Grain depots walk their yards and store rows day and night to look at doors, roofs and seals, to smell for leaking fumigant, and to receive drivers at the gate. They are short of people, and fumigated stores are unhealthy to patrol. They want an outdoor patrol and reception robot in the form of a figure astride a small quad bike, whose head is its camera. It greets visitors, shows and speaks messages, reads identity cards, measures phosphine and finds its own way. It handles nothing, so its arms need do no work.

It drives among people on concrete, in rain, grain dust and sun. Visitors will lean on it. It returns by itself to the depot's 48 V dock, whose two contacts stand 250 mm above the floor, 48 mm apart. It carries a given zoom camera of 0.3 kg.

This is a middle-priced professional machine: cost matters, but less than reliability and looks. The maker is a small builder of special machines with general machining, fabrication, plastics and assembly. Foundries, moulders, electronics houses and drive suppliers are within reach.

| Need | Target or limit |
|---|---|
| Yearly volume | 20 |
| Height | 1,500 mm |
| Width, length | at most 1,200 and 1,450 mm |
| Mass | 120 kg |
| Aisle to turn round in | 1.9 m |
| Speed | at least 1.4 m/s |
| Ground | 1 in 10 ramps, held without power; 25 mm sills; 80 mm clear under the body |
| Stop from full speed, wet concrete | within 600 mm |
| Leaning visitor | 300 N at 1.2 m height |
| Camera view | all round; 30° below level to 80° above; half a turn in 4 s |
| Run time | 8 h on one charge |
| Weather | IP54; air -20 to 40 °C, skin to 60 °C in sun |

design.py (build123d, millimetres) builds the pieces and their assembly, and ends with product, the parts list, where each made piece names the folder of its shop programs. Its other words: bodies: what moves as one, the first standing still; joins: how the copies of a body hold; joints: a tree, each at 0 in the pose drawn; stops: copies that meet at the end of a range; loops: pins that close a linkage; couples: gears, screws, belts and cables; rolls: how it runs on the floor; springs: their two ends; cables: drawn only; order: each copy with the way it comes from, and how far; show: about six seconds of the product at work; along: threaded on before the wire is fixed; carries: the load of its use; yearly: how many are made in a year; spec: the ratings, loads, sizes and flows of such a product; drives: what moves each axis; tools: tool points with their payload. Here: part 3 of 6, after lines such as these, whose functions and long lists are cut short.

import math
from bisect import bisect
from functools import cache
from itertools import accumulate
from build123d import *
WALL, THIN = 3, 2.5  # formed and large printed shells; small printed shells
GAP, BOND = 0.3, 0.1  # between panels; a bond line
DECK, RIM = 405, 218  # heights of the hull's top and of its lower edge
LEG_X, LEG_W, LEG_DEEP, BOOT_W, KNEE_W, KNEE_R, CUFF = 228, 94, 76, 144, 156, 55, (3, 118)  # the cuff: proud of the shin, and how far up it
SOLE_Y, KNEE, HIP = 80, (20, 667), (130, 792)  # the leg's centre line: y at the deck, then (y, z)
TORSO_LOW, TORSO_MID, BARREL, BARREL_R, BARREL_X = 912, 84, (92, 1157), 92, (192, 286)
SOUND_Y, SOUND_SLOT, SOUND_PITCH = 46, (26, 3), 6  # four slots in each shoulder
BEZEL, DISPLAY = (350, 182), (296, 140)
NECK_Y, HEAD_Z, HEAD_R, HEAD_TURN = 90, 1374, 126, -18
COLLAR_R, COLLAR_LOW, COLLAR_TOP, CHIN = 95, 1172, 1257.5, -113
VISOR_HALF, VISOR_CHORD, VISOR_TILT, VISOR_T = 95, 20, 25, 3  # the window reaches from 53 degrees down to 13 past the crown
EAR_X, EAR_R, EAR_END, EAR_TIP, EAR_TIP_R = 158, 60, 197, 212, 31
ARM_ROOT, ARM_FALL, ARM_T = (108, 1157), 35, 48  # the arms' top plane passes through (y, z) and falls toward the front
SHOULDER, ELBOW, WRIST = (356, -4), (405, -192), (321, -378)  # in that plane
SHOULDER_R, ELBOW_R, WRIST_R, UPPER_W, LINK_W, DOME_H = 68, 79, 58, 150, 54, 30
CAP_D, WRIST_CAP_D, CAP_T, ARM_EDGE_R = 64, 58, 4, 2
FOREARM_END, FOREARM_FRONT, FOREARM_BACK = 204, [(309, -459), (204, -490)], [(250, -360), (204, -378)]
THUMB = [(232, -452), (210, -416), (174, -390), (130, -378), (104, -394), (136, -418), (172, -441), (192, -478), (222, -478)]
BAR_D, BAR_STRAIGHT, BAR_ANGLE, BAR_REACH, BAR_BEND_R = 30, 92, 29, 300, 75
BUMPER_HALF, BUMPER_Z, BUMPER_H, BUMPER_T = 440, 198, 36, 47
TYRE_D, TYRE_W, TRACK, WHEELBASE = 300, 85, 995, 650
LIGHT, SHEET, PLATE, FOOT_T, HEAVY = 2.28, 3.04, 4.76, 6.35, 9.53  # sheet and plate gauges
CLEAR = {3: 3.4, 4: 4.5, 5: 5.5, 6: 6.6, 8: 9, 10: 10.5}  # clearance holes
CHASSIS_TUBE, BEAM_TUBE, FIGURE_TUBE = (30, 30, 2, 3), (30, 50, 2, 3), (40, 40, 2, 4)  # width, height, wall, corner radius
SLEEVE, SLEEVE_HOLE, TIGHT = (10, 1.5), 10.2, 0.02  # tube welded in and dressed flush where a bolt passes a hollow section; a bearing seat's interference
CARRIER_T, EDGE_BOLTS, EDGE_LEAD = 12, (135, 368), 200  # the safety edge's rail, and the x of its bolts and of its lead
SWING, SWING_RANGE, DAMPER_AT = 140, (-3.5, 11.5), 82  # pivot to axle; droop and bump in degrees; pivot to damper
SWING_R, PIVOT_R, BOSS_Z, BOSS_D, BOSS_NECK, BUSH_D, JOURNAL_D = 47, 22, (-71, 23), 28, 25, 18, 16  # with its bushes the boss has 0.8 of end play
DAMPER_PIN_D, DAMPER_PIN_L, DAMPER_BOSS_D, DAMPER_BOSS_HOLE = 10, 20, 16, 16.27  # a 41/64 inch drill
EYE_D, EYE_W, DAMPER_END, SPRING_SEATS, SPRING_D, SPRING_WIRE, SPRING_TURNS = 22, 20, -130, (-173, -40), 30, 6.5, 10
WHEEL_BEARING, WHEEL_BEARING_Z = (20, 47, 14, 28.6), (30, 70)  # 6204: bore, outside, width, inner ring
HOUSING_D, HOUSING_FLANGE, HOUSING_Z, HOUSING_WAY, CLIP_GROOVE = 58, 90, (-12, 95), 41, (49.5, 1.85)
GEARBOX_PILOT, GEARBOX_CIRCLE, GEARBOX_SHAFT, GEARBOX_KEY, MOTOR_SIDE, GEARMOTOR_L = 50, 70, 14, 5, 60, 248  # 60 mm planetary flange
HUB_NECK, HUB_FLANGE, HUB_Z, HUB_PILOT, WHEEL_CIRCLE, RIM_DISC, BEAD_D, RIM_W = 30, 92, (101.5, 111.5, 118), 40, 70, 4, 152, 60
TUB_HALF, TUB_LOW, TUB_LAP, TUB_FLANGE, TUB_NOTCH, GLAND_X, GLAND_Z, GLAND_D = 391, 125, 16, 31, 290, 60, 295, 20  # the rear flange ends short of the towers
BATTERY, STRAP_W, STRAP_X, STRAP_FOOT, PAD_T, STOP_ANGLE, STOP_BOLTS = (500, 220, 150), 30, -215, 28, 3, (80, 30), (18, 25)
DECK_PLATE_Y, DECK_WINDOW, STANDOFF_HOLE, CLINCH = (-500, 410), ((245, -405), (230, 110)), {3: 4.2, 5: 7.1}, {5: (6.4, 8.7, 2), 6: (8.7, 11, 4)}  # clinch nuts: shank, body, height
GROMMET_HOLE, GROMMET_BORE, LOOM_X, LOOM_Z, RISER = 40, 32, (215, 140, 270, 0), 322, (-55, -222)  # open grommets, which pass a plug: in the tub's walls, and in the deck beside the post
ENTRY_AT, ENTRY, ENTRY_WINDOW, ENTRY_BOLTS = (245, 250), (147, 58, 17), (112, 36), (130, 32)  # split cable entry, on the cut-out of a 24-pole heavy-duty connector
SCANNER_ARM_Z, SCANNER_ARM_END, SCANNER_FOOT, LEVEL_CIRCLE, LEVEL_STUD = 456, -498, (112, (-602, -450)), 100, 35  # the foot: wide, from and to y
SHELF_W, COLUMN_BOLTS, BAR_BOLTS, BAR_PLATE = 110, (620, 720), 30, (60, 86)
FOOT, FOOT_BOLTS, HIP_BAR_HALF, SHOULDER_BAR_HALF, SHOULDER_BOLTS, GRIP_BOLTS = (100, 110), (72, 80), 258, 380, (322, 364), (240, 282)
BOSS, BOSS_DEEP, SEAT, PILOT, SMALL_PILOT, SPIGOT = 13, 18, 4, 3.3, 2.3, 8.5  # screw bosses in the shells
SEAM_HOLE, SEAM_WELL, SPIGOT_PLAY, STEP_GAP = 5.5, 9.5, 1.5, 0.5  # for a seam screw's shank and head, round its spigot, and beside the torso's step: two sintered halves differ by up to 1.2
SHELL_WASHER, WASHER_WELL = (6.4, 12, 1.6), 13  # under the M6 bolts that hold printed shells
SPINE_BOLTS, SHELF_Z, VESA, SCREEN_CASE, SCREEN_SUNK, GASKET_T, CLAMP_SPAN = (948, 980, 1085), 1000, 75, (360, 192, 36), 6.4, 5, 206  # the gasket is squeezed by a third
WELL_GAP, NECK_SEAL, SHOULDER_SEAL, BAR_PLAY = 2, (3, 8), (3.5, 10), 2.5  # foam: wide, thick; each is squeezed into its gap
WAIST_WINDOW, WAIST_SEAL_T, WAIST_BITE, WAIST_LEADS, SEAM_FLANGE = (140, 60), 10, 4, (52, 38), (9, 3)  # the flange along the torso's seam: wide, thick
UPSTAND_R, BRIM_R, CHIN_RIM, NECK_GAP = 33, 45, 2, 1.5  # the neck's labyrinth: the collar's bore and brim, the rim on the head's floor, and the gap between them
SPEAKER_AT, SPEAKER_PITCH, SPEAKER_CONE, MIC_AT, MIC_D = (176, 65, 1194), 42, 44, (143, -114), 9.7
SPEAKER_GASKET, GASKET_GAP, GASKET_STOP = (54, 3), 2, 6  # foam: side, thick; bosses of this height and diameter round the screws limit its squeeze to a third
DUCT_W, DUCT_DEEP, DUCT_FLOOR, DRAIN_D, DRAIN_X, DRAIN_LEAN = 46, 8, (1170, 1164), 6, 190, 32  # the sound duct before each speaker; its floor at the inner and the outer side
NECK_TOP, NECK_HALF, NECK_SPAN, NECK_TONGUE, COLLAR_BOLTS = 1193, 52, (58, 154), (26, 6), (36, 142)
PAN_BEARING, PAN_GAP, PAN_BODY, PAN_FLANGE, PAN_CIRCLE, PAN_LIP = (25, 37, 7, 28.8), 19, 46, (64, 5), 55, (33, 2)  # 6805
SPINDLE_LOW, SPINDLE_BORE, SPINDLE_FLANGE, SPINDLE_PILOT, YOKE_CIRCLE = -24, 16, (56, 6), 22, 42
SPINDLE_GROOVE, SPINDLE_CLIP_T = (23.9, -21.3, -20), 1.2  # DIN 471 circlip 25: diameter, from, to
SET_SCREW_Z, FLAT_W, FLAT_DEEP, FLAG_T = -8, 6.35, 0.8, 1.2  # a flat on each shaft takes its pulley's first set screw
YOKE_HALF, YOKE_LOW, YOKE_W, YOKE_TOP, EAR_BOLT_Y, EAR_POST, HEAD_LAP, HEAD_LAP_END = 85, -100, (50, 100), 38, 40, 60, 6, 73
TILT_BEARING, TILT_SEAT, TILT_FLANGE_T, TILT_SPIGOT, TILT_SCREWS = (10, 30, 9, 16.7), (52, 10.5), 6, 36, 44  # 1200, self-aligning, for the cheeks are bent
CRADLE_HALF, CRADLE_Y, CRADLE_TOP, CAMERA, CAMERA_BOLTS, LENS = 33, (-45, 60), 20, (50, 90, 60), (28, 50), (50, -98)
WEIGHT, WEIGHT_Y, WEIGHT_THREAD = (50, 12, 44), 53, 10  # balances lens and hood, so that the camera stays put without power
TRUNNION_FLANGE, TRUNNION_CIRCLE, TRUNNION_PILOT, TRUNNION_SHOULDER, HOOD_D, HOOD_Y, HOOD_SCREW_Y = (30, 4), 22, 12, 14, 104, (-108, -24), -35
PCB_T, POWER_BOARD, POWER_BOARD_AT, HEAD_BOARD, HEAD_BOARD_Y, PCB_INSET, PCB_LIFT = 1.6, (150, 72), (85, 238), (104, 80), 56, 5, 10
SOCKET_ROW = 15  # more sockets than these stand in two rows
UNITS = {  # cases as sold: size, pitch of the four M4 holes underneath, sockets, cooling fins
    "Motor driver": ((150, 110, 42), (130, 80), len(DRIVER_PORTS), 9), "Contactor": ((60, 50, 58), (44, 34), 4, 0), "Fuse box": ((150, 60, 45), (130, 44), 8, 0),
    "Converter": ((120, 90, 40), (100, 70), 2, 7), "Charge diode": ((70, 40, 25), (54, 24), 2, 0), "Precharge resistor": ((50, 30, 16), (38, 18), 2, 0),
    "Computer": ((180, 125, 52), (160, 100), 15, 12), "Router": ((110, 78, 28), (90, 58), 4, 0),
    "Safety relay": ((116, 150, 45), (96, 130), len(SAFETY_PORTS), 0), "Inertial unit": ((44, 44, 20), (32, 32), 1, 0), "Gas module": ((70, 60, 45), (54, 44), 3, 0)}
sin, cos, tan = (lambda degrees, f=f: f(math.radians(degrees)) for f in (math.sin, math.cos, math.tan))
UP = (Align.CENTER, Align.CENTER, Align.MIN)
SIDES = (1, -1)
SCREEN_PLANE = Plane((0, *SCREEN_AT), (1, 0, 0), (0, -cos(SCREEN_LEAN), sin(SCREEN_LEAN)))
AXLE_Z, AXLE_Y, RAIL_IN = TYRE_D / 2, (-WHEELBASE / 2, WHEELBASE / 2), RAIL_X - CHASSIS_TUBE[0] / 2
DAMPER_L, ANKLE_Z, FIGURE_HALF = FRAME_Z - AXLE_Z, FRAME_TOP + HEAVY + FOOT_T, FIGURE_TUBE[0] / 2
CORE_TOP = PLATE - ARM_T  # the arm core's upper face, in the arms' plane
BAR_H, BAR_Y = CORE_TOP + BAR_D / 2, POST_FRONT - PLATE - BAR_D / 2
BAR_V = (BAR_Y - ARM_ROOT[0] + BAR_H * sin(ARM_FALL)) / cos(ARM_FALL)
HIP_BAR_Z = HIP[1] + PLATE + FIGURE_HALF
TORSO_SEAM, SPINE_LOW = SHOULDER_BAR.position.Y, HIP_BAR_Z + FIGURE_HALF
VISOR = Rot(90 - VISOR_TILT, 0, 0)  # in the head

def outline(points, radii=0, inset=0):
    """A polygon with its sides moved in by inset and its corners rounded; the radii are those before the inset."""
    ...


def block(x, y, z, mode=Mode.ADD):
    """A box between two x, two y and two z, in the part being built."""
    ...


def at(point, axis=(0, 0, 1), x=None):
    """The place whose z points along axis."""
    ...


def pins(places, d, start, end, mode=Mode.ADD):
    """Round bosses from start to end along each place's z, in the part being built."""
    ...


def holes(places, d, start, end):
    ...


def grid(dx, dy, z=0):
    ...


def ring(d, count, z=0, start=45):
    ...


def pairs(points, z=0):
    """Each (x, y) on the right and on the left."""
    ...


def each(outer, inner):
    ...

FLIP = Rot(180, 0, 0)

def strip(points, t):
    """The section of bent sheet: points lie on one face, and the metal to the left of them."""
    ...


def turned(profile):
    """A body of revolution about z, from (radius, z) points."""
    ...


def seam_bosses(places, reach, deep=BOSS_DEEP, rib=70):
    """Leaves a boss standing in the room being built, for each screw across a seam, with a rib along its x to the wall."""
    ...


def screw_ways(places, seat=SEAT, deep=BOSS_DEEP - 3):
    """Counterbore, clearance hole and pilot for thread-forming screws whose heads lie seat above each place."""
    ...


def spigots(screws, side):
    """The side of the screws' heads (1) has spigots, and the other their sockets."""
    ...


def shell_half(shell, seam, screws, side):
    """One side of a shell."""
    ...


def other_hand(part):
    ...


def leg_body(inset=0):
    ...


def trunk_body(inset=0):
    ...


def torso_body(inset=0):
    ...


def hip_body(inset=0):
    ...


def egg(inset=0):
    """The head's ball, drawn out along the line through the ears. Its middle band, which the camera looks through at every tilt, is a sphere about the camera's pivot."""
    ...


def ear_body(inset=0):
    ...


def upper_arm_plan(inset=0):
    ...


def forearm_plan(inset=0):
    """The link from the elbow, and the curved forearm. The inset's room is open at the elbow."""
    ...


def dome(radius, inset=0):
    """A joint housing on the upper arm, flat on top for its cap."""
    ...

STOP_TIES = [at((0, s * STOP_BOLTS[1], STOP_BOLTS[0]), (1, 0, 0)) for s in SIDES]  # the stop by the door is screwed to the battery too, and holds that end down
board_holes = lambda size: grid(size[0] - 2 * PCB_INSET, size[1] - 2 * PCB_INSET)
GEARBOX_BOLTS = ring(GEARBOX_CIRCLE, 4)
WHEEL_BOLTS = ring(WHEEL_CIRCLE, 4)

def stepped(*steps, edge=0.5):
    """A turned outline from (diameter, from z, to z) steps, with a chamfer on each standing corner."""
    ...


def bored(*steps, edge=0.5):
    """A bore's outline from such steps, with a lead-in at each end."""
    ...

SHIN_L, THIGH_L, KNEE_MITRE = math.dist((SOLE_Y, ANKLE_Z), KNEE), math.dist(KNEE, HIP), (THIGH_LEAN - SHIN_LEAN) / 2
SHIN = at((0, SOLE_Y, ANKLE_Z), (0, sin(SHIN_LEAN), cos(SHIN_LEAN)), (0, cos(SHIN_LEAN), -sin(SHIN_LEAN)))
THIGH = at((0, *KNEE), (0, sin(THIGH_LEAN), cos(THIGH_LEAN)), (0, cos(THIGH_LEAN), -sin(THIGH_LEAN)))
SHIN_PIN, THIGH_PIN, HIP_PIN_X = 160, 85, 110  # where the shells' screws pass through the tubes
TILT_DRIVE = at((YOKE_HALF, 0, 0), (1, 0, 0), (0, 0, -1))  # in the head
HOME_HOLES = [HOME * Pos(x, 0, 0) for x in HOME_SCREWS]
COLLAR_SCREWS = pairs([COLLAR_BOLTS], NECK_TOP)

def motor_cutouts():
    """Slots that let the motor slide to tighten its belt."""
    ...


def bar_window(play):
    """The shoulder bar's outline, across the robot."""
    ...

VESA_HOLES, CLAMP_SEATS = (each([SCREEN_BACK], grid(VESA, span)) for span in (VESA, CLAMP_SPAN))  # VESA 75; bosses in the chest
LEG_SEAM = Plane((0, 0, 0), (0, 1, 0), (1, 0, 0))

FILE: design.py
LEG_PINS = [at((limb * Pos(0, 0, z)).position, (1, 0, 0)) for limb, z in ((SHIN, SHIN_PIN), (THIGH, THIGH_PIN))]
LEG_SCREWS = [at((0, y, z), (1, 0, 0), (0, 0, 1)) for y, z in ((-84, 452), (120, 451))]


def through_bosses(places, reach):
    """Bosses that squeeze a tube between them, in the room being built."""
    for s in SIDES:
        holes(places, BOSS, s * FIGURE_HALF, s * reach)


@cache
def leg_shell():
    with BuildPart() as room:
        add(leg_body(THIN))
        seam_bosses(LEG_SCREWS, BOOT_W, rib=30)
        through_bosses(LEG_PINS, LEG_W)
    with BuildPart() as shell:
        add(leg_body())
        add(room.part, mode=Mode.SUBTRACT)
        split(bisect_by=Plane.XY.offset(DECK + GAP), keep=Keep.TOP)
        screw_ways(LEG_SCREWS)
        screw_ways(LEG_PINS, FIGURE_HALF + SEAT, 2 * FIGURE_HALF)
    return shell.part


def make_leg_shell_right():
    return shell_half(leg_shell(), LEG_SEAM, LEG_SCREWS, 1)


def make_leg_shell_left():
    return shell_half(leg_shell(), LEG_SEAM, LEG_SCREWS, -1)


HIP_SEAM = Plane((0, HIP[0], 0), (1, 0, 0), (0, 1, 0))
HIP_PINS = [at((s * HIP_PIN_X, HIP[0], HIP_BAR_Z), (0, 1, 0)) for s in SIDES]
HIP_SCREWS = [at((s * 128, HIP[0], 888), (0, 1, 0), (s, 0, 0)) for s in SIDES]


@cache
def hip_shell():
    with BuildPart() as room:
        add(hip_body(THIN))
        seam_bosses(HIP_SCREWS, 90)
        through_bosses(HIP_PINS, 160)
    with BuildPart() as shell:
        add(hip_body())
        add(room.part, mode=Mode.SUBTRACT)
        with BuildSketch(*[Plane(Pos(s * LEG_X, 0, 0) * THIGH) for s in SIDES]):  # the thighs pass here
            Rectangle(LEG_DEEP + 2, LEG_W + 2)
        extrude(amount=THIGH_L - 10, mode=Mode.SUBTRACT)
        screw_ways(HIP_SCREWS)
        screw_ways(HIP_PINS, FIGURE_HALF + SEAT, 2 * FIGURE_HALF)
    return shell.part


def make_hip_front():
    return shell_half(hip_shell(), HIP_SEAM, HIP_SCREWS, -1)


def make_hip_back():
    return shell_half(hip_shell(), HIP_SEAM, HIP_SCREWS, 1)


TORSO_SCREWS = [at((s * x, TORSO_SEAM, z), (0, 1, 0), way or (s, 0, 0)) for x, z, way in ((165, 945, None), (190, 1050, None), (240, 1205, (0, 0, 1))) for s in SIDES]
TORSO_SEATS = [at((0, HIP[0] + FIGURE_HALF, z), (0, 1, 0)) for z in SPINE_BOLTS]
SPEAKERS = [at((s * SPEAKER_AT[0], *SPEAKER_AT[1:]), (0, -1, 0), (1, 0, 0)) for s in SIDES]  # they face forward
SPEAKER_SCREWS = grid(SPEAKER_PITCH, SPEAKER_PITCH)
BAFFLE_Y = SPEAKER_AT[1] - GASKET_GAP - WALL
DRAINS = [at((s * DRAIN_X, BAFFLE_Y - DUCT_DEEP / 2, DUCT_FLOOR[1]), (s * sin(DRAIN_LEAN), 0, -cos(DRAIN_LEAN))) for s in SIDES]
MICROPHONES = each([SCREEN_PLANE.location], pairs([MIC_AT], -WALL))
WELL_R, WELL_LOW = COLLAR_R + WELL_GAP, COLLAR_LOW - 1  # the wall round the collar


def sound_ducts():
    """Each is a wet room under a shoulder's slots, with a speaker upright in its back wall. Rain and dust fall past the cone to a floor that slopes to the drain."""
    mouth, throat, low = SOUND_Y - SOUND_SLOT[0] / 2 - 1, BAFFLE_Y - DUCT_DEEP, DUCT_FLOOR[1] - 1
    side = [(BAFFLE_Y, low), (BAFFLE_Y, COLLAR_TOP), (mouth, COLLAR_TOP), (mouth, SPEAKER_AT[2] + 20), (throat, SPEAKER_AT[2] - 10), (throat, low)]
    inner, outer = (SPEAKER_AT[0] - s * DUCT_W / 2 for s in SIDES)
    front = [(inner, DUCT_FLOOR[0]), (DRAIN_X, DUCT_FLOOR[1]), (outer, DUCT_FLOOR[1] + 1.5), (outer, COLLAR_TOP), (inner, COLLAR_TOP)]
    with BuildPart() as duct:
        extrude(Plane.YZ * outline(side), BARREL_X[1], both=True)
        extrude(Plane.XZ * outline(front), BAFFLE_Y + 1, both=True, mode=Mode.INTERSECT)
    with BuildPart() as walls:
        extrude(Plane.YZ.offset(SPEAKER_AT[0]) * outline(side, 0, -WALL), SPEAKER_GASKET[0] / 2 + 1, both=True)
        pins(DRAINS[:1], DRAIN_D + 2 * THIN, 0, 140)
        add(duct.part, mode=Mode.SUBTRACT)
        pins(each(SPEAKERS[:1], SPEAKER_SCREWS), GASKET_STOP, 0, 11)
        holes(SPEAKERS[:1], SPEAKER_CONE, 0, GASKET_GAP + WALL)
        mirror(about=Plane.YZ)
    return walls.part


@cache
def torso_shell():
    with BuildPart() as flange:  # the seam's faces are bedded in a sealant that stays soft
        block((-BARREL_X[1], BARREL_X[1]), [TORSO_SEAM + s * SEAM_FLANGE[1] for s in SIDES], (TORSO_LOW + SEAM_FLANGE[0], COLLAR_TOP))
        add(trunk_body(SEAM_FLANGE[0]), mode=Mode.SUBTRACT)
    with BuildPart() as room:
        add(torso_body(WALL))
        add(flange.part, mode=Mode.SUBTRACT)
        holes([Pos(0, NECK_Y)], 2 * (WELL_R + WALL + 1), WELL_LOW, COLLAR_TOP)
        seam_bosses(TORSO_SCREWS, 110)
        holes(TORSO_SEATS, WASHER_WELL + 2 * WALL, 0, 80)
        add(sound_ducts(), mode=Mode.SUBTRACT)
        holes(MICROPHONES, MIC_D + 4, -5, 1)
        holes(CLAMP_SEATS, BOSS - 2, 0, SCREEN_CASE[2] + SCREEN_SUNK)
    with BuildPart() as shell:
        add(torso_body())
        add(room.part, mode=Mode.SUBTRACT)
        with BuildSketch(Plane.XY.offset(TORSO_LOW)):  # for the spine and the cables
            with Locations((0, HIP[0])):
                RectangleRounded(*WAIST_WINDOW, 10)
        extrude(amount=2 * WALL, both=True, mode=Mode.SUBTRACT)
        holes([Pos(0, NECK_Y)], 2 * WELL_R, WELL_LOW, COLLAR_TOP)
        extrude(bar_window(BAR_PLAY), BARREL_X[1] + 1, both=True, mode=Mode.SUBTRACT)
        screw_ways(TORSO_SCREWS)
    return shell.part


def torso_half(side):
    """Beside the collar the seam steps forward to its middle, so that either half draws off with the head in place. The seam's sealant fills the gaps beside the step."""
    gap = STEP_GAP * (side < 0)
    with BuildPart() as rear:
        block((-2 * BARREL_X[1], 2 * BARREL_X[1]), (TORSO_SEAM, 2 * BARREL_X[1]), (HIP[1], HEAD_Z))
        block([s * (WELL_R + 2 * WALL + gap) for s in SIDES], (NECK_Y, TORSO_SEAM), (WELL_LOW - WALL, HEAD_Z))
    with BuildPart() as half:
        add(torso_shell())
        add(rear.part, mode=Mode.INTERSECT if side > 0 else Mode.SUBTRACT)
        spigots(TORSO_SCREWS, side)
    return half.part


def make_torso_front():
    with BuildPart() as front:
        add(torso_half(-1))
        with BuildSketch(SCREEN_PLANE):
            RectangleRounded(*BEZEL, 6)
        extrude(amount=WALL + 1, both=True, mode=Mode.SUBTRACT)
        holes(MICROPHONES, MIC_D + 0.2, -6, 0)
        holes(MICROPHONES, 2.5, 0, WALL)
        holes(CLAMP_SEATS, PILOT, 0, 15)
        with BuildSketch(*[Plane(place) for place in pairs([(SPEAKER_AT[0], SOUND_Y)], SPEAKER_AT[2] + 21)]):  # sound slots
            with GridLocations(SOUND_PITCH, 0, 4, 1):
                SlotOverall(*SOUND_SLOT, 90)
        extrude(amount=40, mode=Mode.SUBTRACT)
        holes(DRAINS, DRAIN_D, -DRAIN_D / 2, 140)  # they end under the shoulders
        holes(each(SPEAKERS, SPEAKER_SCREWS), SMALL_PILOT, 0, 9)
    return front.part


def make_torso_back():
    with BuildPart() as back:
        add(torso_half(1))
        holes(TORSO_SEATS, WASHER_WELL, SEAT, 100)
        holes(TORSO_SEATS, CLEAR[6], 0, SEAT)
    return back.part


def make_screen_gasket():
    with BuildPart() as gasket:
        with BuildSketch():
            RectangleRounded(SCREEN_CASE[0] + 2, SCREEN_CASE[1] + 2, 8)
            RectangleRounded(*BEZEL, 6, mode=Mode.SUBTRACT)
        extrude(amount=GASKET_T)
    return gasket.part


def make_speaker_gasket():
    """Closed-cell foam between a speaker's flange and its duct, drawn at its free thickness."""
    side, thick = SPEAKER_GASKET
    with BuildPart() as gasket:
        with BuildSketch():
            RectangleRounded(side, side, 6)
        extrude(amount=thick)
        holes([Pos()], SPEAKER_CONE, 0, thick)
        holes(SPEAKER_SCREWS, GASKET_STOP, 0, thick)
    return gasket.part


def flat_ring(bore, outside, thick):
    with BuildPart() as piece:
        pins([Pos()], outside, 0, thick)
        holes([Pos()], bore, 0, thick)
    return piece.part


def make_neck_seal():
    """Round the collar's foot."""
    return flat_ring(2 * COLLAR_R, 2 * (COLLAR_R + NECK_SEAL[0]), NECK_SEAL[1])


def make_shoulder_seal():
    """Round the shoulder bar where it leaves the torso."""
    (wide, thick), (side, _, _, corner) = SHOULDER_SEAL, FIGURE_TUBE
    with BuildPart() as seal:
        with BuildSketch():
            RectangleRounded(side + 2 * wide, side + 2 * wide, corner + wide - BAR_PLAY)
            RectangleRounded(side, side, corner, mode=Mode.SUBTRACT)
        extrude(amount=thick)
    return seal.part


def make_waist_seal():
    """Half of the plug in the torso's floor, whose edge bites into it."""
    with BuildPart() as seal:
        with BuildSketch():
            RectangleRounded(*(side + 2 * WAIST_BITE for side in WAIST_WINDOW), 10 + WAIST_BITE)
            RectangleRounded(*FIGURE_TUBE[:2], FIGURE_TUBE[3], mode=Mode.SUBTRACT)
            with Locations(*pairs([(x, 0) for x in WAIST_LEADS])):
                Circle(2.5, mode=Mode.SUBTRACT)
            split(bisect_by=Plane.XZ)
        extrude(amount=WAIST_SEAL_T)
    return seal.part


def make_collar():
    """A cup over the pan drive. Its upstand and brim reach round the rim on the head's floor: a labyrinth, packed with silicone grease, in which nothing rubs."""
    neck, brim, under = UPSTAND_R + THIN, HEAD_Z + CHIN + THIN + CHIN_RIM + NECK_GAP, COLLAR_TOP - THIN
    upstand = [(neck, COLLAR_TOP), (neck, brim), (BRIM_R, brim), (BRIM_R, brim + THIN), (UPSTAND_R, brim + THIN), (UPSTAND_R, under)]
    profile = [(COLLAR_R, COLLAR_LOW), (COLLAR_R, COLLAR_TOP), *upstand, (COLLAR_R - THIN, under), (COLLAR_R - THIN, COLLAR_LOW)]
    seats = each([Pos(0, -NECK_Y)], COLLAR_SCREWS)
    with BuildPart() as collar:
        revolve(Plane.XZ * outline(profile, [0, 6, *[0] * len(upstand), 6 - THIN, 0]), Axis.Z)
        pins(seats, BOSS, 0, under - NECK_TOP)
        holes(seats, 7, SEAT, COLLAR_TOP - NECK_TOP)
        holes(seats, CLEAR[3], 0, SEAT)
    return collar.part


# ---------------------------------------------------------------- arms and handlebar, in the arms' plane; the right ones are drawn
UPPER_SCREWS = [Pos(x, y, CORE_TOP) for x, y in ((356, 40), (322, -90), (432, -84), (408, -246))]
FOREARM_SCREWS = [Pos(x, y, CORE_TOP) for x, y in ((360, -292), (344, -400), (236, -392))]
SHOULDER_HOLES = [Pos(x, SHOULDER[1], -ARM_T) for x in SHOULDER_BOLTS]
on_bar = lambda x: (x, BAR_V + (x - BAR_STRAIGHT) * tan(BAR_ANGLE))
GRIP_HOLES = [Pos(*on_bar(x), -ARM_T) for x in GRIP_BOLTS]
GRIP = at((*on_bar(FOREARM_END), BAR_H), (cos(BAR_ANGLE), sin(BAR_ANGLE), 0), (0, 0, 1))
HAND_SCREWS = [Pos(FOREARM_END + 11, y, -THIN) * FLIP for y in (-444, -464)]
CAP_SPIGOT, BAR_WALL = 20, 2


def make_arm_core():
    with BuildPart() as core:
        with BuildSketch(Plane.XY.offset(-ARM_T)):
            add(upper_arm_plan(THIN + GAP))
            add(forearm_plan(THIN + GAP))
        extrude(amount=PLATE)
        holes(SHOULDER_HOLES + GRIP_HOLES, CLEAR[6], 0, PLATE)
        holes(UPPER_SCREWS + FOREARM_SCREWS, 5, -PLATE, 0)
    return core.part


@cache
def make_upper_arm_right():
    joints = ((SHOULDER, SHOULDER_R - 2), (ELBOW, ELBOW_R))
    with BuildPart() as room:
        extrude(Plane.XY.offset(-THIN) * upper_arm_plan(THIN), -ARM_T)
        for centre, radius in joints:
            add(Pos(*centre) * dome(radius, THIN))
        holes(UPPER_SCREWS, BOSS - 2, 0, 2 * ARM_T)
    with BuildPart() as shell:
        extrude(upper_arm_plan(), -ARM_T)
        fillet(shell.edges().group_by(Axis.Z)[-1], ARM_EDGE_R)
        for centre, radius in joints:
            add(Pos(*centre) * dome(radius))
        add(room.part, mode=Mode.SUBTRACT)
        block((BARREL_X[1], SHOULDER_BOLTS[0]), [SHOULDER[1] + s * (FIGURE_HALF + 0.5) for s in SIDES], (-ARM_T, -THIN), Mode.SUBTRACT)  # for the shoulder bar
        extrude(Plane.XY.offset(-ARM_T) * forearm_plan(THIN), PLATE + GAP, dir=(0, 0, 1), mode=Mode.SUBTRACT)  # for the core
        holes(UPPER_SCREWS, PILOT, 0, 15)
        holes([Pos(*centre) for centre, _ in joints], CAP_SPIGOT + 0.2, DOME_H - 2 * THIN, DOME_H)
    return shell.part


def make_upper_arm_left():
    return other_hand(make_upper_arm_right())


def bar_way(start, end):
    """Room for the handlebar, open downward."""
    with BuildPart() as way:
        with BuildSketch(Plane(GRIP).offset(start)):
            with Locations((-ARM_T / 2, 0)):
                SlotCenterToCenter(ARM_T, BAR_D + 1)
        extrude(amount=end - start)
    return way.part


@cache
def make_forearm_right():
    with BuildPart() as room:
        extrude(Plane.XY.offset(-THIN) * forearm_plan(THIN), ARM_T, dir=(0, 0, -1))
        holes(FOREARM_SCREWS, BOSS - 2, 0, ARM_T)
    with BuildPart() as shell:
        extrude(forearm_plan(), ARM_T, dir=(0, 0, -1))
        fillet(shell.edges().filter_by(Axis.Z).sort_by_distance((WRIST[0] + WRIST_R, WRIST[1] - WRIST_R))[0], WRIST_R - 8)  # the wrist runs into the forearm
        fillet(shell.edges().group_by(Axis.Z)[-1], ARM_EDGE_R)
        add(room.part, mode=Mode.SUBTRACT)
        holes([Pos(*ELBOW)], 2 * (ELBOW_R + 6 + GAP), -ARM_T, 0)
        add(bar_way(-20, 30), mode=Mode.SUBTRACT)
        holes(FOREARM_SCREWS, PILOT, 0, 15)
        holes(HAND_SCREWS, CLEAR[3], -THIN, 0)
        holes([Pos(*WRIST)], CAP_SPIGOT + 0.2, -THIN, 0)
    return shell.part


def make_forearm_left():
    return other_hand(make_forearm_right())


@cache
def make_hand_right():
    """A claw: the thumb stands free, and the finger lies on the handlebar."""
    with BuildPart() as finger:
        revolve(Plane(GRIP * Rot(90, 0, 0)) * outline([(0, -66), (BAR_D / 2 + 3.5, -66), (BAR_D / 2 + 9, 14), (0, 14)], [0, 2.5, 0, 0]), Axis(GRIP))
        split(bisect_by=Plane.XY.offset(BAR_H), keep=Keep.TOP)
    with BuildPart() as hand:
        extrude(Plane.XY.offset(-14) * outline(THUMB, [20, 60, 80, 30, 10, 60, 50, 12, 12]), 28, dir=(0, 0, 1))
        fillet(hand.edges().group_by(Axis.Z)[-1], 8)
        add(finger.part)
        block((FOREARM_END - GAP, 2 * FOREARM_END), (-600, 0), (-ARM_T, 0), Mode.SUBTRACT)
        add(bar_way(-80, 30), mode=Mode.SUBTRACT)
        holes(HAND_SCREWS, SMALL_PILOT, -THIN - 9, -THIN)
    return hand.part

def make_hand_left():
    return other_hand(make_hand_right())


def cap_profile(d):
    return [(CAP_SPIGOT / 2 - 0.5, -THIN), (CAP_SPIGOT / 2, 0.5 - THIN), (CAP_SPIGOT / 2, 0), (d / 2, 0), (d / 2, CAP_T - 2.5), (d / 2 - 1, CAP_T - 1.5), (d / 2 - 12, CAP_T)]


def make_joint_cap():
    return turned([(0, -THIN), *cap_profile(CAP_D), (0, CAP_T)])


def make_wrist_cap():
    return turned([(0, -THIN), *cap_profile(WRIST_CAP_D), (0, CAP_T)])


BAR_LINE = [(s * x, on_bar(x)[1], BAR_H) for s, x in ((-1, BAR_REACH), (-1, BAR_STRAIGHT), (1, BAR_STRAIGHT), (1, BAR_REACH))]
BAR_HOLES = [Pos(s * x, on_bar(x)[1], BAR_H + BAR_D / 2) for x in GRIP_BOLTS for s in SIDES]


def make_handlebar():
    with BuildPart() as bar:
        with BuildLine() as line:
            FilletPolyline(*BAR_LINE, radius=BAR_BEND_R)
        with BuildSketch(Plane(BAR_LINE[0], z_dir=Vector(BAR_LINE[1]) - BAR_LINE[0])):
            Circle(BAR_D / 2)
            Circle(BAR_D / 2 - BAR_WALL, mode=Mode.SUBTRACT)
        sweep(path=line.wire())
        holes(BAR_HOLES, SLEEVE_HOLE, -BAR_D - 1, 1)
    return bar.part


def make_handlebar_plate():
    """Welded behind the handlebar, and bolted to the post."""
    with BuildPart() as plate:
        with BuildSketch():
            RectangleRounded(*BAR_PLATE, 8)
            with Locations(*[(0, s * BAR_BOLTS) for s in SIDES]):
                SlotCenterToCenter(3, CLEAR[6], 90, mode=Mode.SUBTRACT)
        extrude(amount=PLATE)
    return plate.part


# ---------------------------------------------------------------- pan and tilt
PAN_DEEP, YOKE_Z = 2 * PAN_BEARING[2] + PAN_GAP, HEAD_Z + YOKE_LOW - NECK_TOP  # above the neck bracket
PAN_OUTSIDE = stepped((PAN_FLANGE[0], 0, PAN_FLANGE[1]), (PAN_BODY, PAN_FLANGE[1], PAN_DEEP + PAN_LIP[1]))
PAN_INSIDE = bored((PAN_BEARING[1] - TIGHT, 0, PAN_DEEP), (PAN_LIP[0], PAN_DEEP, PAN_DEEP + PAN_LIP[1]))
SPINDLE_TOP, SPINDLE_NECK = YOKE_Z + SHEET, YOKE_Z - SPINDLE_FLANGE[1]
SPINDLE_OUTSIDE = stepped((PAN_BEARING[0], SPINDLE_LOW, PAN_DEEP), (PAN_BEARING[3] - 0.3, PAN_DEEP, SPINDLE_NECK), (SPINDLE_FLANGE[0], SPINDLE_NECK, YOKE_Z), (SPINDLE_PILOT, YOKE_Z, SPINDLE_TOP))
SPINDLE_INSIDE = bored((SPINDLE_BORE, SPINDLE_LOW, SPINDLE_TOP), edge=1)
PAN_SPACER_OUTSIDE, PAN_SPACER_INSIDE = stepped((PAN_BEARING[3] - 0.3, 0, PAN_GAP), edge=0.3), bored((PAN_BEARING[0] + 0.2, 0, PAN_GAP), edge=0.3)
SEAT_OUTSIDE = stepped((TILT_SPIGOT, -SHEET, 0), (TILT_SEAT[0], 0, TILT_FLANGE_T), (TILT_SPIGOT, TILT_FLANGE_T, TILT_SEAT[1]))
SEAT_INSIDE = bored((TILT_BEARING[1] - TIGHT / 2, -SHEET, TILT_BEARING[2]), (TILT_BEARING[1] - 4, TILT_BEARING[2], TILT_SEAT[1]), edge=0.3)
TRUNNION_Z = (CRADLE_HALF - YOKE_HALF, CRADLE_HALF - YOKE_HALF + TRUNNION_FLANGE[1], TILT_SEAT[1])  # from the yoke's outer face
TRUNNION_FOOT = [(TRUNNION_PILOT - 0.03, TRUNNION_Z[0] - 3, TRUNNION_Z[0]), (TRUNNION_FLANGE[0], *TRUNNION_Z[:2])]  # its pilot enters the cradle
DRIVE_TRUNNION = stepped(*TRUNNION_FOOT, (TILT_BEARING[0], *TRUNNION_Z[1:]), edge=0.4)
IDLE_TRUNNION = stepped(*TRUNNION_FOOT, (TRUNNION_SHOULDER, TRUNNION_Z[1], 0), (TILT_BEARING[0], 0, TRUNNION_Z[2]), edge=0.4)
CHEEKS = [TILT_DRIVE, Rot(0, 0, 180) * TILT_DRIVE]
YOKE_SCREWS, SEAT_SCREWS, TRUNNION_SCREWS = ring(YOKE_CIRCLE, 4), ring(TILT_SCREWS, 2, start=90), ring(TRUNNION_CIRCLE, 3, start=0)
EAR_BOLTS = [Pos(0, s * EAR_BOLT_Y) for s in SIDES]
HOOD_SCREWS = [at((s * CRADLE_HALF, HOOD_SCREW_Y, 0), (s, 0, 0)) for s in SIDES]
CAMERA_SCREWS = grid(*CAMERA_BOLTS, -CAMERA[2] / 2 - SHEET)
WEIGHT_SEAT, WEIGHT_HOLES = Pos(0, WEIGHT_Y, -CAMERA[2] / 2), pairs([(CAMERA_BOLTS[0] / 2, 0)])


def make_pan_housing():
    with BuildPart() as housing:
        add(turned(PAN_OUTSIDE + PAN_INSIDE[::-1]))
        holes(ring(PAN_CIRCLE, 4), CLEAR[3], 0, PAN_FLANGE[1])
    return housing.part


def set_screw_flat(d):
    """On +x of a shaft, in the part being built."""
    block((d / 2 - FLAT_DEEP, d), (-d, d), [SET_SCREW_Z + s * FLAT_W / 2 for s in SIDES], Mode.SUBTRACT)


def make_pan_spindle():
    groove, low, high = SPINDLE_GROOVE
    with BuildPart() as spindle:
        add(turned(SPINDLE_OUTSIDE + SPINDLE_INSIDE[::-1]))
        add(Pos(0, 0, low) * flat_ring(groove, PAN_BODY, high - low), mode=Mode.SUBTRACT)
        set_screw_flat(PAN_BEARING[0])
        holes(YOKE_SCREWS, 4, SPINDLE_NECK, YOKE_Z)  # tapped M4
    return spindle.part


def make_pan_spacer():
    return turned(PAN_SPACER_OUTSIDE + PAN_SPACER_INSIDE[::-1])


YOKE_TAPS = [(each(CHEEKS, SEAT_SCREWS), 3), (each(CHEEKS, EAR_BOLTS), 4)]


def make_yoke():
    """Both cheeks have the motor's slots, so that a driver reaches its screws through the far one."""
    foot, top = YOKE_W[0] / 2, YOKE_W[1] / 2
    side = [(foot, YOKE_LOW), (foot, -40), (top, -14), (top, YOKE_TOP)]
    with BuildPart() as yoke:
        extrude(Plane.XZ * strip([(-YOKE_HALF, YOKE_TOP), (-YOKE_HALF, YOKE_LOW), (YOKE_HALF, YOKE_LOW), (YOKE_HALF, YOKE_TOP)], SHEET), top, both=True)
        extrude(Plane.YZ * outline(side + [(-y, z) for y, z in side[::-1]], [0, 10, 10, 6, 6, 10, 10, 0]), YOKE_HALF, both=True, mode=Mode.INTERSECT)
        for cheek in CHEEKS:
            extrude(cheek * motor_cutouts(), -SHEET, mode=Mode.SUBTRACT)
        holes(CHEEKS, TILT_SPIGOT + 0.2, -SHEET, 0)
        block((-YOKE_HALF, YOKE_HALF), [s * (TRUNNION_SHOULDER / 2 + 1) for s in SIDES], (0, YOKE_TOP), Mode.SUBTRACT)  # the trunnions drop in here
        holes(each(CHEEKS[:1], HOME_HOLES), CLEAR[3], -SHEET, 0)
        for places, d in YOKE_TAPS:
            holes(places, d, -SHEET, 0)
        holes([Pos()], SPINDLE_PILOT + 0.2, YOKE_LOW, YOKE_LOW + SHEET)
        holes(YOKE_SCREWS, CLEAR[4], YOKE_LOW, YOKE_LOW + SHEET)
    return yoke.part


def make_tilt_seat():
    with BuildPart() as seat:
        add(turned(SEAT_OUTSIDE + SEAT_INSIDE[::-1]))
        holes(SEAT_SCREWS, CLEAR[3], 0, TILT_FLANGE_T)
    return seat.part


def trunnion(outside):
    with BuildPart() as pin:
        add(turned([(0, outside[0][1]), *outside, (0, outside[-1][1])]))
        holes(TRUNNION_SCREWS, CLEAR[3], *TRUNNION_Z[:2])
    return pin.part


def make_drive_trunnion():
    with BuildPart() as pin:
        add(trunnion(DRIVE_TRUNNION))
        set_screw_flat(TILT_BEARING[0])
    return pin.part


def make_idle_trunnion():
    return trunnion(IDLE_TRUNNION)


CRADLE_TAPS = each(each(CHEEKS, [Pos(0, 0, TRUNNION_Z[0])]), TRUNNION_SCREWS) + HOOD_SCREWS


def make_cradle():
    low = -CAMERA[2] / 2 - SHEET
    with BuildPart() as cradle:
        section = strip([(-CRADLE_HALF, CRADLE_TOP), (-CRADLE_HALF, low), (CRADLE_HALF, low), (CRADLE_HALF, CRADLE_TOP)], SHEET)
        extrude(Plane.XZ.offset(-CRADLE_Y[0]) * section, CRADLE_Y[1] - CRADLE_Y[0], dir=(0, 1, 0))
        fillet(cradle.edges().filter_by(Axis.X).group_by(Axis.Z)[-1], 6)
        holes(CRADLE_TAPS, 3, -SHEET, 0)  # tapped M3
        holes(CHEEKS, TRUNNION_PILOT, TRUNNION_Z[0] - SHEET, TRUNNION_Z[0])  # reamed in line after bending
        holes(CAMERA_SCREWS, CLEAR[3], 0, SHEET)
        holes(each([WEIGHT_SEAT], WEIGHT_HOLES), CLEAR[4], -SHEET, 0)
    return cradle.part


def make_counterweight():
    with BuildPart() as weight:
        with BuildSketch():
            Rectangle(*WEIGHT[:2])
        extrude(amount=WEIGHT[2])
        holes(WEIGHT_HOLES, 4, 0, WEIGHT_THREAD)  # tapped M4
    return weight.part


# ---------------------------------------------------------------- head
def hood_body(inset):
    tip, back = HOOD_Y
    with BuildPart() as body:
        corners = [(0, back + 2 * inset), (0, tip), (LENS[0] / 2 + 4, tip), (HOOD_D / 2, tip + 16), (HOOD_D / 2, back + 2 * inset)]
        revolve(outline(corners, [0, 0, 12, 30, 0], inset) if not inset else outline([(x - inset * (x == 0), y) for x, y in corners], [0, 0, 12, 30, 0], inset), Axis.Y)
    return body.part


def make_camera_hood():
    with BuildPart() as room:
        add(hood_body(2))
        holes(HOOD_SCREWS, 11, 0, HOOD_D)
    with BuildPart() as hood:
        add(hood_body(0))
        add(room.part, mode=Mode.SUBTRACT)
        holes([at((0, HOOD_Y[0], 0), (0, 1, 0))], LENS[0] + 4, -1, 6)
        holes(HOOD_SCREWS, 6.5, SEAT, HOOD_D)
        holes(HOOD_SCREWS, CLEAR[3], 0, SEAT)
    return hood.part


def visor_box(grow):
    with BuildPart() as box:
        with Locations(VISOR * Pos(0, 0, VISOR_CHORD - grow)):
            Box(2 * (VISOR_HALF + grow), 3 * HEAD_R, HEAD_R, align=UP)
    return box.part


@cache
def head_shell():
    bolts, ledge, throat = each(CHEEKS, EAR_BOLTS), VISOR_T + BOND, 2 * (UPSTAND_R + THIN + NECK_GAP)
    with BuildPart() as room:
        add(egg(THIN))
        split(bisect_by=Plane.XY.offset(CHIN + THIN), keep=Keep.TOP)
        add(visor_box(5) - egg(ledge + 2), mode=Mode.SUBTRACT)
        holes(bolts, 11, EAR_POST, EAR_X)
    with BuildPart() as shell:
        add(egg())
        split(bisect_by=Plane.XY.offset(CHIN), keep=Keep.TOP)
        add(room.part, mode=Mode.SUBTRACT)
        add(visor_box(GAP) - egg(ledge), mode=Mode.SUBTRACT)  # the visor is bonded into this rebate
        add(visor_box(-6), mode=Mode.SUBTRACT)
        pins([Pos()], throat + 2 * THIN, CHIN + THIN, CHIN + THIN + CHIN_RIM)  # the labyrinth's rim
        holes([Pos()], throat, CHIN, CHIN + THIN + CHIN_RIM)
        holes(bolts, CLEAR[4], 0, EAR_X)
    return shell.part


def behind_seam(shift=0):
    """The room behind the head's seam, which runs up to the ears' axis and from there leans back with the visor's edge."""
    far = 2 * HEAD_R
    corners = [(shift, -far), (far, -far), (far, far), (far * tan(VISOR_TILT) + shift, far), (shift, 0)]
    with BuildPart() as room:
        extrude(Plane.YZ * outline(corners), far, both=True)
    return room.part


def make_head_front():
    """A lip under the seam reaches into the back, and is bedded in a sealant that stays soft."""
    with BuildPart() as lip:
        add(egg(THIN - 1))
        add(behind_seam(), mode=Mode.SUBTRACT)
        add(egg(THIN + GAP))
        add(behind_seam(HEAD_LAP), mode=Mode.SUBTRACT)
        add(behind_seam(-HEAD_LAP), mode=Mode.INTERSECT)
        add(egg(2 * THIN), mode=Mode.SUBTRACT)
        block((-HEAD_LAP_END, HEAD_LAP_END), (-HEAD_R, HEAD_R), (-HEAD_R, 0), Mode.SUBTRACT)  # it ends square on each side of the head's floor
    with BuildPart() as front:
        add(head_shell())
        add(behind_seam(), mode=Mode.SUBTRACT)
        add(lip.part)
    return front.part


def make_head_back():
    with BuildPart() as back:
        add(head_shell())
        add(behind_seam(), mode=Mode.INTERSECT)
    return back.part


def make_visor():
    """A cap of the head's egg; z is the way it faces. Both its faces are concentric spheres over 38 of width, where the camera's pupil is 27 across."""
    with BuildPart() as visor:
        add(egg())
        add(egg(VISOR_T), mode=Mode.SUBTRACT)
        block((-VISOR_HALF, VISOR_HALF), (-2 * HEAD_R, 2 * HEAD_R), (VISOR_CHORD, 2 * HEAD_R), Mode.INTERSECT)
    return visor.part


def make_ear():
    with BuildPart() as room:
        add(ear_body(THIN))
        holes(EAR_BOLTS, BOSS, 0, EAR_TIP - EAR_X)
    with BuildPart() as ear:
        add(ear_body())
        add(room.part, mode=Mode.SUBTRACT)
        holes(EAR_BOLTS, 8.5, SEAT + 1, EAR_TIP - EAR_X)
        holes(EAR_BOLTS, CLEAR[4], 0, SEAT + 1)
    return ear.part


# ---------------------------------------------------------------- circuit boards
def board(size):
    with BuildPart() as bare:
        with BuildSketch():
            Rectangle(*size)
        extrude(amount=PCB_T)
        holes(board_holes(size), 3.2, 0, PCB_T)
    return bare.part


def make_power_board():
    return board(POWER_BOARD)


def make_head_board():
    return board(HEAD_BOARD)


# ---------------------------------------------------------------- standard parts
PITCH = {3: 0.5, 4: 0.7, 5: 0.8, 6: 1, 8: 1.25, 10: 1.5, 16: 2}
HEADS = {"ISO4762": {3: (5.5, 3), 4: (7, 4), 5: (8.5, 5), 6: (10, 6), 8: (13, 8), 10: (16, 10)}, "ISO7380": {3: (5.7, 1.65), 4: (7.6, 2.2), 5: (9.5, 2.75), 6: (10.5, 3.3)},
         "TAPPING": {2.9: (5.5, 2.41), 4.2: (8, 3.49)}}
LOCK_NUTS = {6: (10, 5.2, 7), 10: (16, 8.4, 11.4), 16: (24, 14.8, 19.6)}  # ISO 7040: across flats, hexagon, height
SHOULDER_SCREW = (8, 13, 16, 7)  # ISO 7379, 10 across: thread, its length, head, its height
WASHER, PIVOT_WASHER, SEAL_Z, SEAL_W, CLIP_T = (17, 30, 3), (10.5, 20, 2), 88, 7, 1.75
BUSHES = {"Pivot bush": (JOURNAL_D, BUSH_D, 17, 24), "Spindle cable bush": (14, SPINDLE_BORE, 12, 22)}  # bore, outside, length, flange


def hexagon(flats, start, end, mode=Mode.ADD):
    with BuildSketch(Plane.XY.offset(start)) as section:
        RegularPolygon(flats / 2, 6, major_radius=False)
    return extrude(section.sketch, end - start, mode=mode)


@cache
def screw(kind, d, length):
    if kind == "ISO4026":
        head, high = [(d / 2, 0)], 0
    else:
        wide, high = HEADS[kind][d]
        head = [(d / 2, 0), (wide / 2, 0), *([(wide / 2, 0.9 * high), (0.45 * wide, high)] if kind == "ISO4762" else [(wide / 2, 0.15 * high), (0.42 * wide, 0.5 * high), (0.24 * wide, high)])]
    tip = (0.1 * d, 0.8 * d) if kind == "TAPPING" else (0.38 * d, 0.12 * d)
    with BuildPart() as body:
        add(turned([(0, -length), (tip[0], -length), (d / 2, tip[1] - length), *head, (0, high)]))
        hexagon(d / 2 if kind != "ISO4762" else 0.8 * d, high - 0.35 * d, high, Mode.SUBTRACT)
    return body.part


@cache
def nut(d, flats, high, collar=0):
    with BuildPart() as body:
        hexagon(flats, 0, high)
        if collar:
            pins([Pos()], 0.93 * flats, high, collar)
        holes([Pos()], d, 0, max(high, collar))
    return body.part


def lock_nut(d):
    return nut(d, *LOCK_NUTS[d])


def sleeve(bore, outside, length, edge=0):
    return turned(stepped((outside, 0, length), edge=edge) + bored((bore, 0, length), edge=edge)[::-1] if edge else [(outside / 2, 0), (outside / 2, length), (bore / 2, length), (bore / 2, 0)])


def inner_ring(bearing):
    return sleeve(bearing[0], bearing[3], bearing[2])


def outer_ring(bearing):
    return sleeve(bearing[3] + 1, bearing[1], bearing[2], 0.3)


def make_damper_pin():
    d, length, (thread, long, head, high) = DAMPER_PIN_D, DAMPER_PIN_L, SHOULDER_SCREW
    with BuildPart() as body:
        add(turned([(0, -long), *stepped((thread, -long, 0), (d - 0.03, 0, length), (head, length, length + high), edge=0.2), (0, length + high)]))
        hexagon(d / 2, length + high / 2, length + high, Mode.SUBTRACT)
    return body.part


def flanged_bush(bore, outside, long, flange):
    return turned(stepped((outside, 1 - long, 0), (flange, 0, 1), edge=0.2) + bored((bore + 0.03, 1 - long, 1), edge=0.2)[::-1])


def make_circlip():
    with BuildPart() as clip:
        with BuildSketch():
            Circle(CLIP_GROOVE[0] / 2 - 0.01)
            Circle(CLIP_GROOVE[0] / 2 - 4.4, mode=Mode.SUBTRACT)
            Rectangle(7.3, CLIP_GROOVE[0], align=(Align.CENTER, Align.MAX), mode=Mode.SUBTRACT)
        extrude(amount=CLIP_T)
    return clip.part


def make_spindle_circlip():
    bore = SPINDLE_GROOVE[0] + 0.02
    with BuildPart() as clip:
        with BuildSketch():
            Circle(bore / 2 + 3)
            Circle(bore / 2, mode=Mode.SUBTRACT)
            Rectangle(3, bore, align=(Align.CENTER, Align.MAX), mode=Mode.SUBTRACT)
        extrude(amount=-SPINDLE_CLIP_T)
    return clip.part


def clinch_nut(d):
    shank, wide, high = CLINCH[d]
    return turned([(d / 2, -0.9), (shank / 2, -0.9), (shank / 2, 0), (wide / 2, 0), (wide / 2, high), (d / 2, high)])


def make_level_stud():
    return turned([(0, 0), (3, 0), (3, LEVEL_STUD - 0.6), (2.4, LEVEL_STUD), (0, LEVEL_STUD)])


def make_shaft_seal():
    inner, outer = HUB_NECK / 2, WHEEL_BEARING[1] / 2
    return turned([(outer, 0), (outer, SEAL_W), (inner + 1, SEAL_W), (inner, 2), (inner, 1), (inner + 2.5, 1), (inner + 2.5, SEAL_W - 2), (outer - 2, SEAL_W - 2), (outer - 2, 0)])


def key(wide, high, long):
    """A parallel key along x."""
    with BuildPart() as body:
        with BuildSketch():
            SlotOverall(long, wide)
        extrude(amount=high)
        chamfer(body.edges().filter_by(Plane.XY), 0.3)
    return body.part


def make_tube_plug():
    wide, high, wall, corner = BEAM_TUBE
    with BuildPart() as plug:
        with BuildSketch():
            RectangleRounded(wide, high, corner)
        extrude(amount=5)
        with BuildSketch():
            RectangleRounded(wide - 2 * wall + 0.06, high - 2 * wall + 0.06, corner - wall)
            Rectangle(wide - 4 * wall, high - 4 * wall, mode=Mode.SUBTRACT)
        extrude(amount=-17)
    return plug.part


def make_gland():
    with BuildPart() as gland:
        add(turned([(0, -8), (GLAND_D / 2, -8), (GLAND_D / 2, 6), (12.5, 6), (12.5, 21), (9.5, 27), (0, 27)]))
        hexagon(25, 0, 4)
        holes([Pos()], 12.2, -8, 27)
    return gland.part


def make_grommet():
    hole, lip, flange, thick = GROMMET_HOLE, GROMMET_HOLE + 3, GROMMET_HOLE + 7, 2.2
    return turned(stepped((lip, -LIGHT - thick, -LIGHT), (hole, -LIGHT, 0), (flange, 0, thick)) + bored((GROMMET_BORE, -LIGHT - thick, thick))[::-1])


LOOMS = [  # what leaves the electronics bay, with its diameter: by the grommet that it takes into the tub, and last what runs to the tail
    {"right sonar": 3, "left sonar": 3, "right lamp": 4, "left lamp": 4, "front edge": 4, "nose sonar": 3, "reader": 4, "scanner supply": 4, "scanner data": 4, "scanner field": 4, "front field": 5, "front stop": 4},
    {"supply": 8, "contactor 1": 4, "contactor 2": 4, "CAN": 4, "camera": 5, "link": 4, "screen": 5, "head motors": 4, "head logic": 4},
    {"STO 1": 4, "STO 2": 4, "brakes 1": 4, "brakes 2": 4, "encoders 1": 5, "encoders 2": 5, "logic 1": 4, "logic 2": 4},
    {"rear edge": 4, "rear field": 5, "rear right sonar": 3, "rear left sonar": 3}]
LEADS = {name: d for loom in LOOMS for name, d in loom.items()}
LEADS["front stop"] = LEADS.pop("front stop")  # it takes the entry's last hole
LEAD_HOLES = {name: (10 * (5 - k % 11), 12 * (k // 11 - 1)) for k, name in enumerate(LEADS)}


def make_cable_entry():
    """Its frame comes apart, and each lead is laid into a slit insert with its plug on; drawn as one"""
    with BuildPart() as entry:
        with BuildSketch():
            RectangleRounded(*ENTRY[:2], 5)
        extrude(amount=ENTRY[2])
        holes(grid(*ENTRY_BOLTS), CLEAR[5], 0, ENTRY[2])
        for name, d in LEADS.items():
            holes([Pos(*LEAD_HOLES[name])], d, 0, ENTRY[2])
    return entry.part


def make_ear_post():
    with BuildPart() as post:
        hexagon(7, 0, EAR_POST)
        pins([Pos()], 4, -8, 0)
        holes([Pos()], 4, EAR_POST - 10, EAR_POST)
    return post.part


MOTOR_PLUG, WHEEL_Z = (0, MOTOR_SIDE / 2 + 14, 26 - GEARMOTOR_L), TRACK / 2 - RAIL_IN


def make_gearmotor():
    """Planetary box, motor, brake and encoder behind a flange on z = 0."""
    with BuildPart() as unit:
        for start, end in ((-10, 0), (-190, -88)):
            with BuildSketch(Plane.XY.offset(start)):
                RectangleRounded(MOTOR_SIDE, MOTOR_SIDE, 4)
            extrude(amount=end - start)
        pins([Pos()], MOTOR_SIDE - 2, -GEARMOTOR_L, 0)
        pins([Pos()], GEARBOX_PILOT - 0.03, 0, 3)
        pins([at(MOTOR_PLUG, (0, 1, 0))], 20, -20, 0)
        holes([Pos()], GEARBOX_SHAFT + 0.1, -18, 3)
        holes(GEARBOX_BOLTS, 5, -10, 0)
    return unit.part


def make_gearmotor_shaft():
    with BuildPart() as shaft:
        add(turned([(0, -17.9), *stepped((GEARBOX_SHAFT - 0.02, -17.9, 35)), (0, 35)]))
        add(at((GEARBOX_SHAFT / 2 - 3, 0, 20), (1, 0, 0), (0, 0, 1)) * key(GEARBOX_KEY - 0.02, GEARBOX_KEY, 22))
    return shaft.part


EDGE_TAPS = [at((0, 0, s * x), (-1, 0, 0)) for x in EDGE_BOLTS for s in SIDES]
EDGE_FEET = [outline([(CARRIER_T - 7, s * 7), (CARRIER_T, s * 9), (CARRIER_T, s * 13), (CARRIER_T - 7, s * 15)]) for s in SIDES]  # dovetails, which hold the rubber in its carrier


def make_bumper():
    """The rubber of a safety edge, along z. It switches after 5 and gives 24 more, all before the nose is reached."""
    section, radii = [(CARRIER_T, -BUMPER_H / 2), (BUMPER_T, -BUMPER_H / 2), (BUMPER_T, BUMPER_H / 2), (CARRIER_T, BUMPER_H / 2)], [0, 12, 12, 0]
    with BuildPart() as bumper:
        extrude(outline(section, radii), BUMPER_HALF, both=True)
        extrude(outline(section, radii, 3), BUMPER_HALF - 3, both=True, mode=Mode.SUBTRACT)
        for foot in EDGE_FEET:
            extrude(foot, BUMPER_HALF - 3, both=True)
    return bumper.part


def make_bumper_rail():
    """The edge's carrier, with its back on x = 0; its slot nuts are drawn as tapped holes"""
    with BuildPart() as rail:
        block((0, CARRIER_T), (-BUMPER_H / 2, BUMPER_H / 2), (-BUMPER_HALF, BUMPER_HALF))
        for foot in EDGE_FEET:
            extrude(foot, BUMPER_HALF - 3, both=True, mode=Mode.SUBTRACT)
        holes(EDGE_TAPS, 6, -CARRIER_T, 0)
    return rail.part


def make_rim():
    bead, half, disc = BEAD_D / 2, RIM_W / 2, RIM_DISC / 2
    side = [(HUB_PILOT / 2, disc), (bead - 8, disc), (bead - 2, disc + 6), (bead - 2, half + 2), (bead + 11, half + 2), (bead + 11, half), (bead, half)]
    with BuildPart() as rim:
        add(turned(side + [(r, -z) for r, z in side[::-1]]))
        holes(WHEEL_BOLTS, CLEAR[8], -disc, disc)
    return rim.part


def make_tyre():
    bead, crown, half, lugs = BEAD_D / 2, TYRE_D / 2, TYRE_W / 2, 20
    side = [(bead, RIM_W / 2), (bead + 12, RIM_W / 2), (bead + 24, half), (crown, half)]
    section = side + [(r, -z) for r, z in side[::-1]]
    radii = [0, 0, 20, 22, 22, 20, 0, 0]
    with BuildPart() as tyre:
        revolve(Plane.XZ * outline(section, radii), Axis.Z)
        revolve(Plane.XZ * outline(section, radii, 9), Axis.Z, mode=Mode.SUBTRACT)
        block((bead - 1, bead + 10), (-2, 2), (-2, 2), Mode.SUBTRACT)  # for the valve
        with Locations(*[place for s in SIDES for place in ring(TYRE_D, lugs, s * (half / 2 + 6), s * 90 / lugs + 180 / lugs)]):
            Box(10, 12, half, mode=Mode.SUBTRACT)
    return tyre.part


def damper_length(swing):
    return math.hypot(DAMPER_AT * (1 - cos(swing)), DAMPER_L - DAMPER_AT * sin(swing))


STROKE = [DAMPER_L - damper_length(swing) for swing in SWING_RANGE]
PISTON, DAMPER_D, ROD_D, SPRING_CUP = (-110, -102), 19, 8, SPRING_D + SPRING_WIRE + 3


def damper_eye(z):
    pins([at((0, 0, z), (1, 0, 0))], EYE_D, 0.2 - EYE_W / 2, EYE_W / 2 - 0.2)
    holes([at((0, 0, z), (1, 0, 0))], DAMPER_PIN_D + 0.03, -EYE_W, EYE_W)


def make_damper_body():
    """Hangs from its eye; the piston meets the ends of its bore at full droop and bump."""
    low, high, seat = PISTON[0] + STROKE[0], PISTON[1] + STROKE[1], SPRING_SEATS[1]
    with BuildPart() as body:
        add(turned([(0, -8), *stepped((14, -8, seat + 4), (SPRING_CUP, seat + 4, seat), (DAMPER_D, seat, DAMPER_END)), (ROD_D / 2 + 0.03, DAMPER_END), (ROD_D / 2 + 0.03, low), (7.53, low), (7.53, high), (0, high)]))
        damper_eye(0)
    return body.part


def make_damper_rod():
    seat = SPRING_SEATS[0]
    with BuildPart() as rod:
        add(turned([(0, PISTON[1]), *stepped((15, *PISTON[::-1]), (ROD_D, PISTON[0], seat), (SPRING_CUP, seat, seat - 4), (14, seat - 4, 8 - DAMPER_L)), (0, 8 - DAMPER_L)]))
        damper_eye(-DAMPER_L)
    return rod.part


def make_damper_spring():
    long = SPRING_SEATS[1] - SPRING_SEATS[0]
    with BuildPart() as spring:
        with BuildLine():
            coil = Helix((long - SPRING_WIRE) / SPRING_TURNS, long - SPRING_WIRE, SPRING_D / 2, (0, 0, SPRING_SEATS[0] + SPRING_WIRE / 2))
        with BuildSketch(Plane(coil @ 0, z_dir=coil % 0)):
            Circle(SPRING_WIRE / 2)
        sweep(is_frenet=True)
    return spring.part


SOCKET_H, BATTERY_TAPS = 8, each([Pos(BATTERY[0] / 2, 0)], STOP_TIES)
BATTERY_SOCKET, BATTERY_DATA, BATTERY_PLUG = *(at((BATTERY[0] / 2, y, 110), (1, 0, 0), (0, 1, 0)) for y in (-75, 75)), (46, 22, 45)


def sockets(name):
    (long, wide, high), _, count, _ = UNITS[name]
    row = count if count <= SOCKET_ROW else (count + 1) // 2
    return [Pos(long * ((k % row + 0.5) / row - 0.5), SIDES[k // row] * (9 - wide / 2), high + SOCKET_H) for k in range(count)]
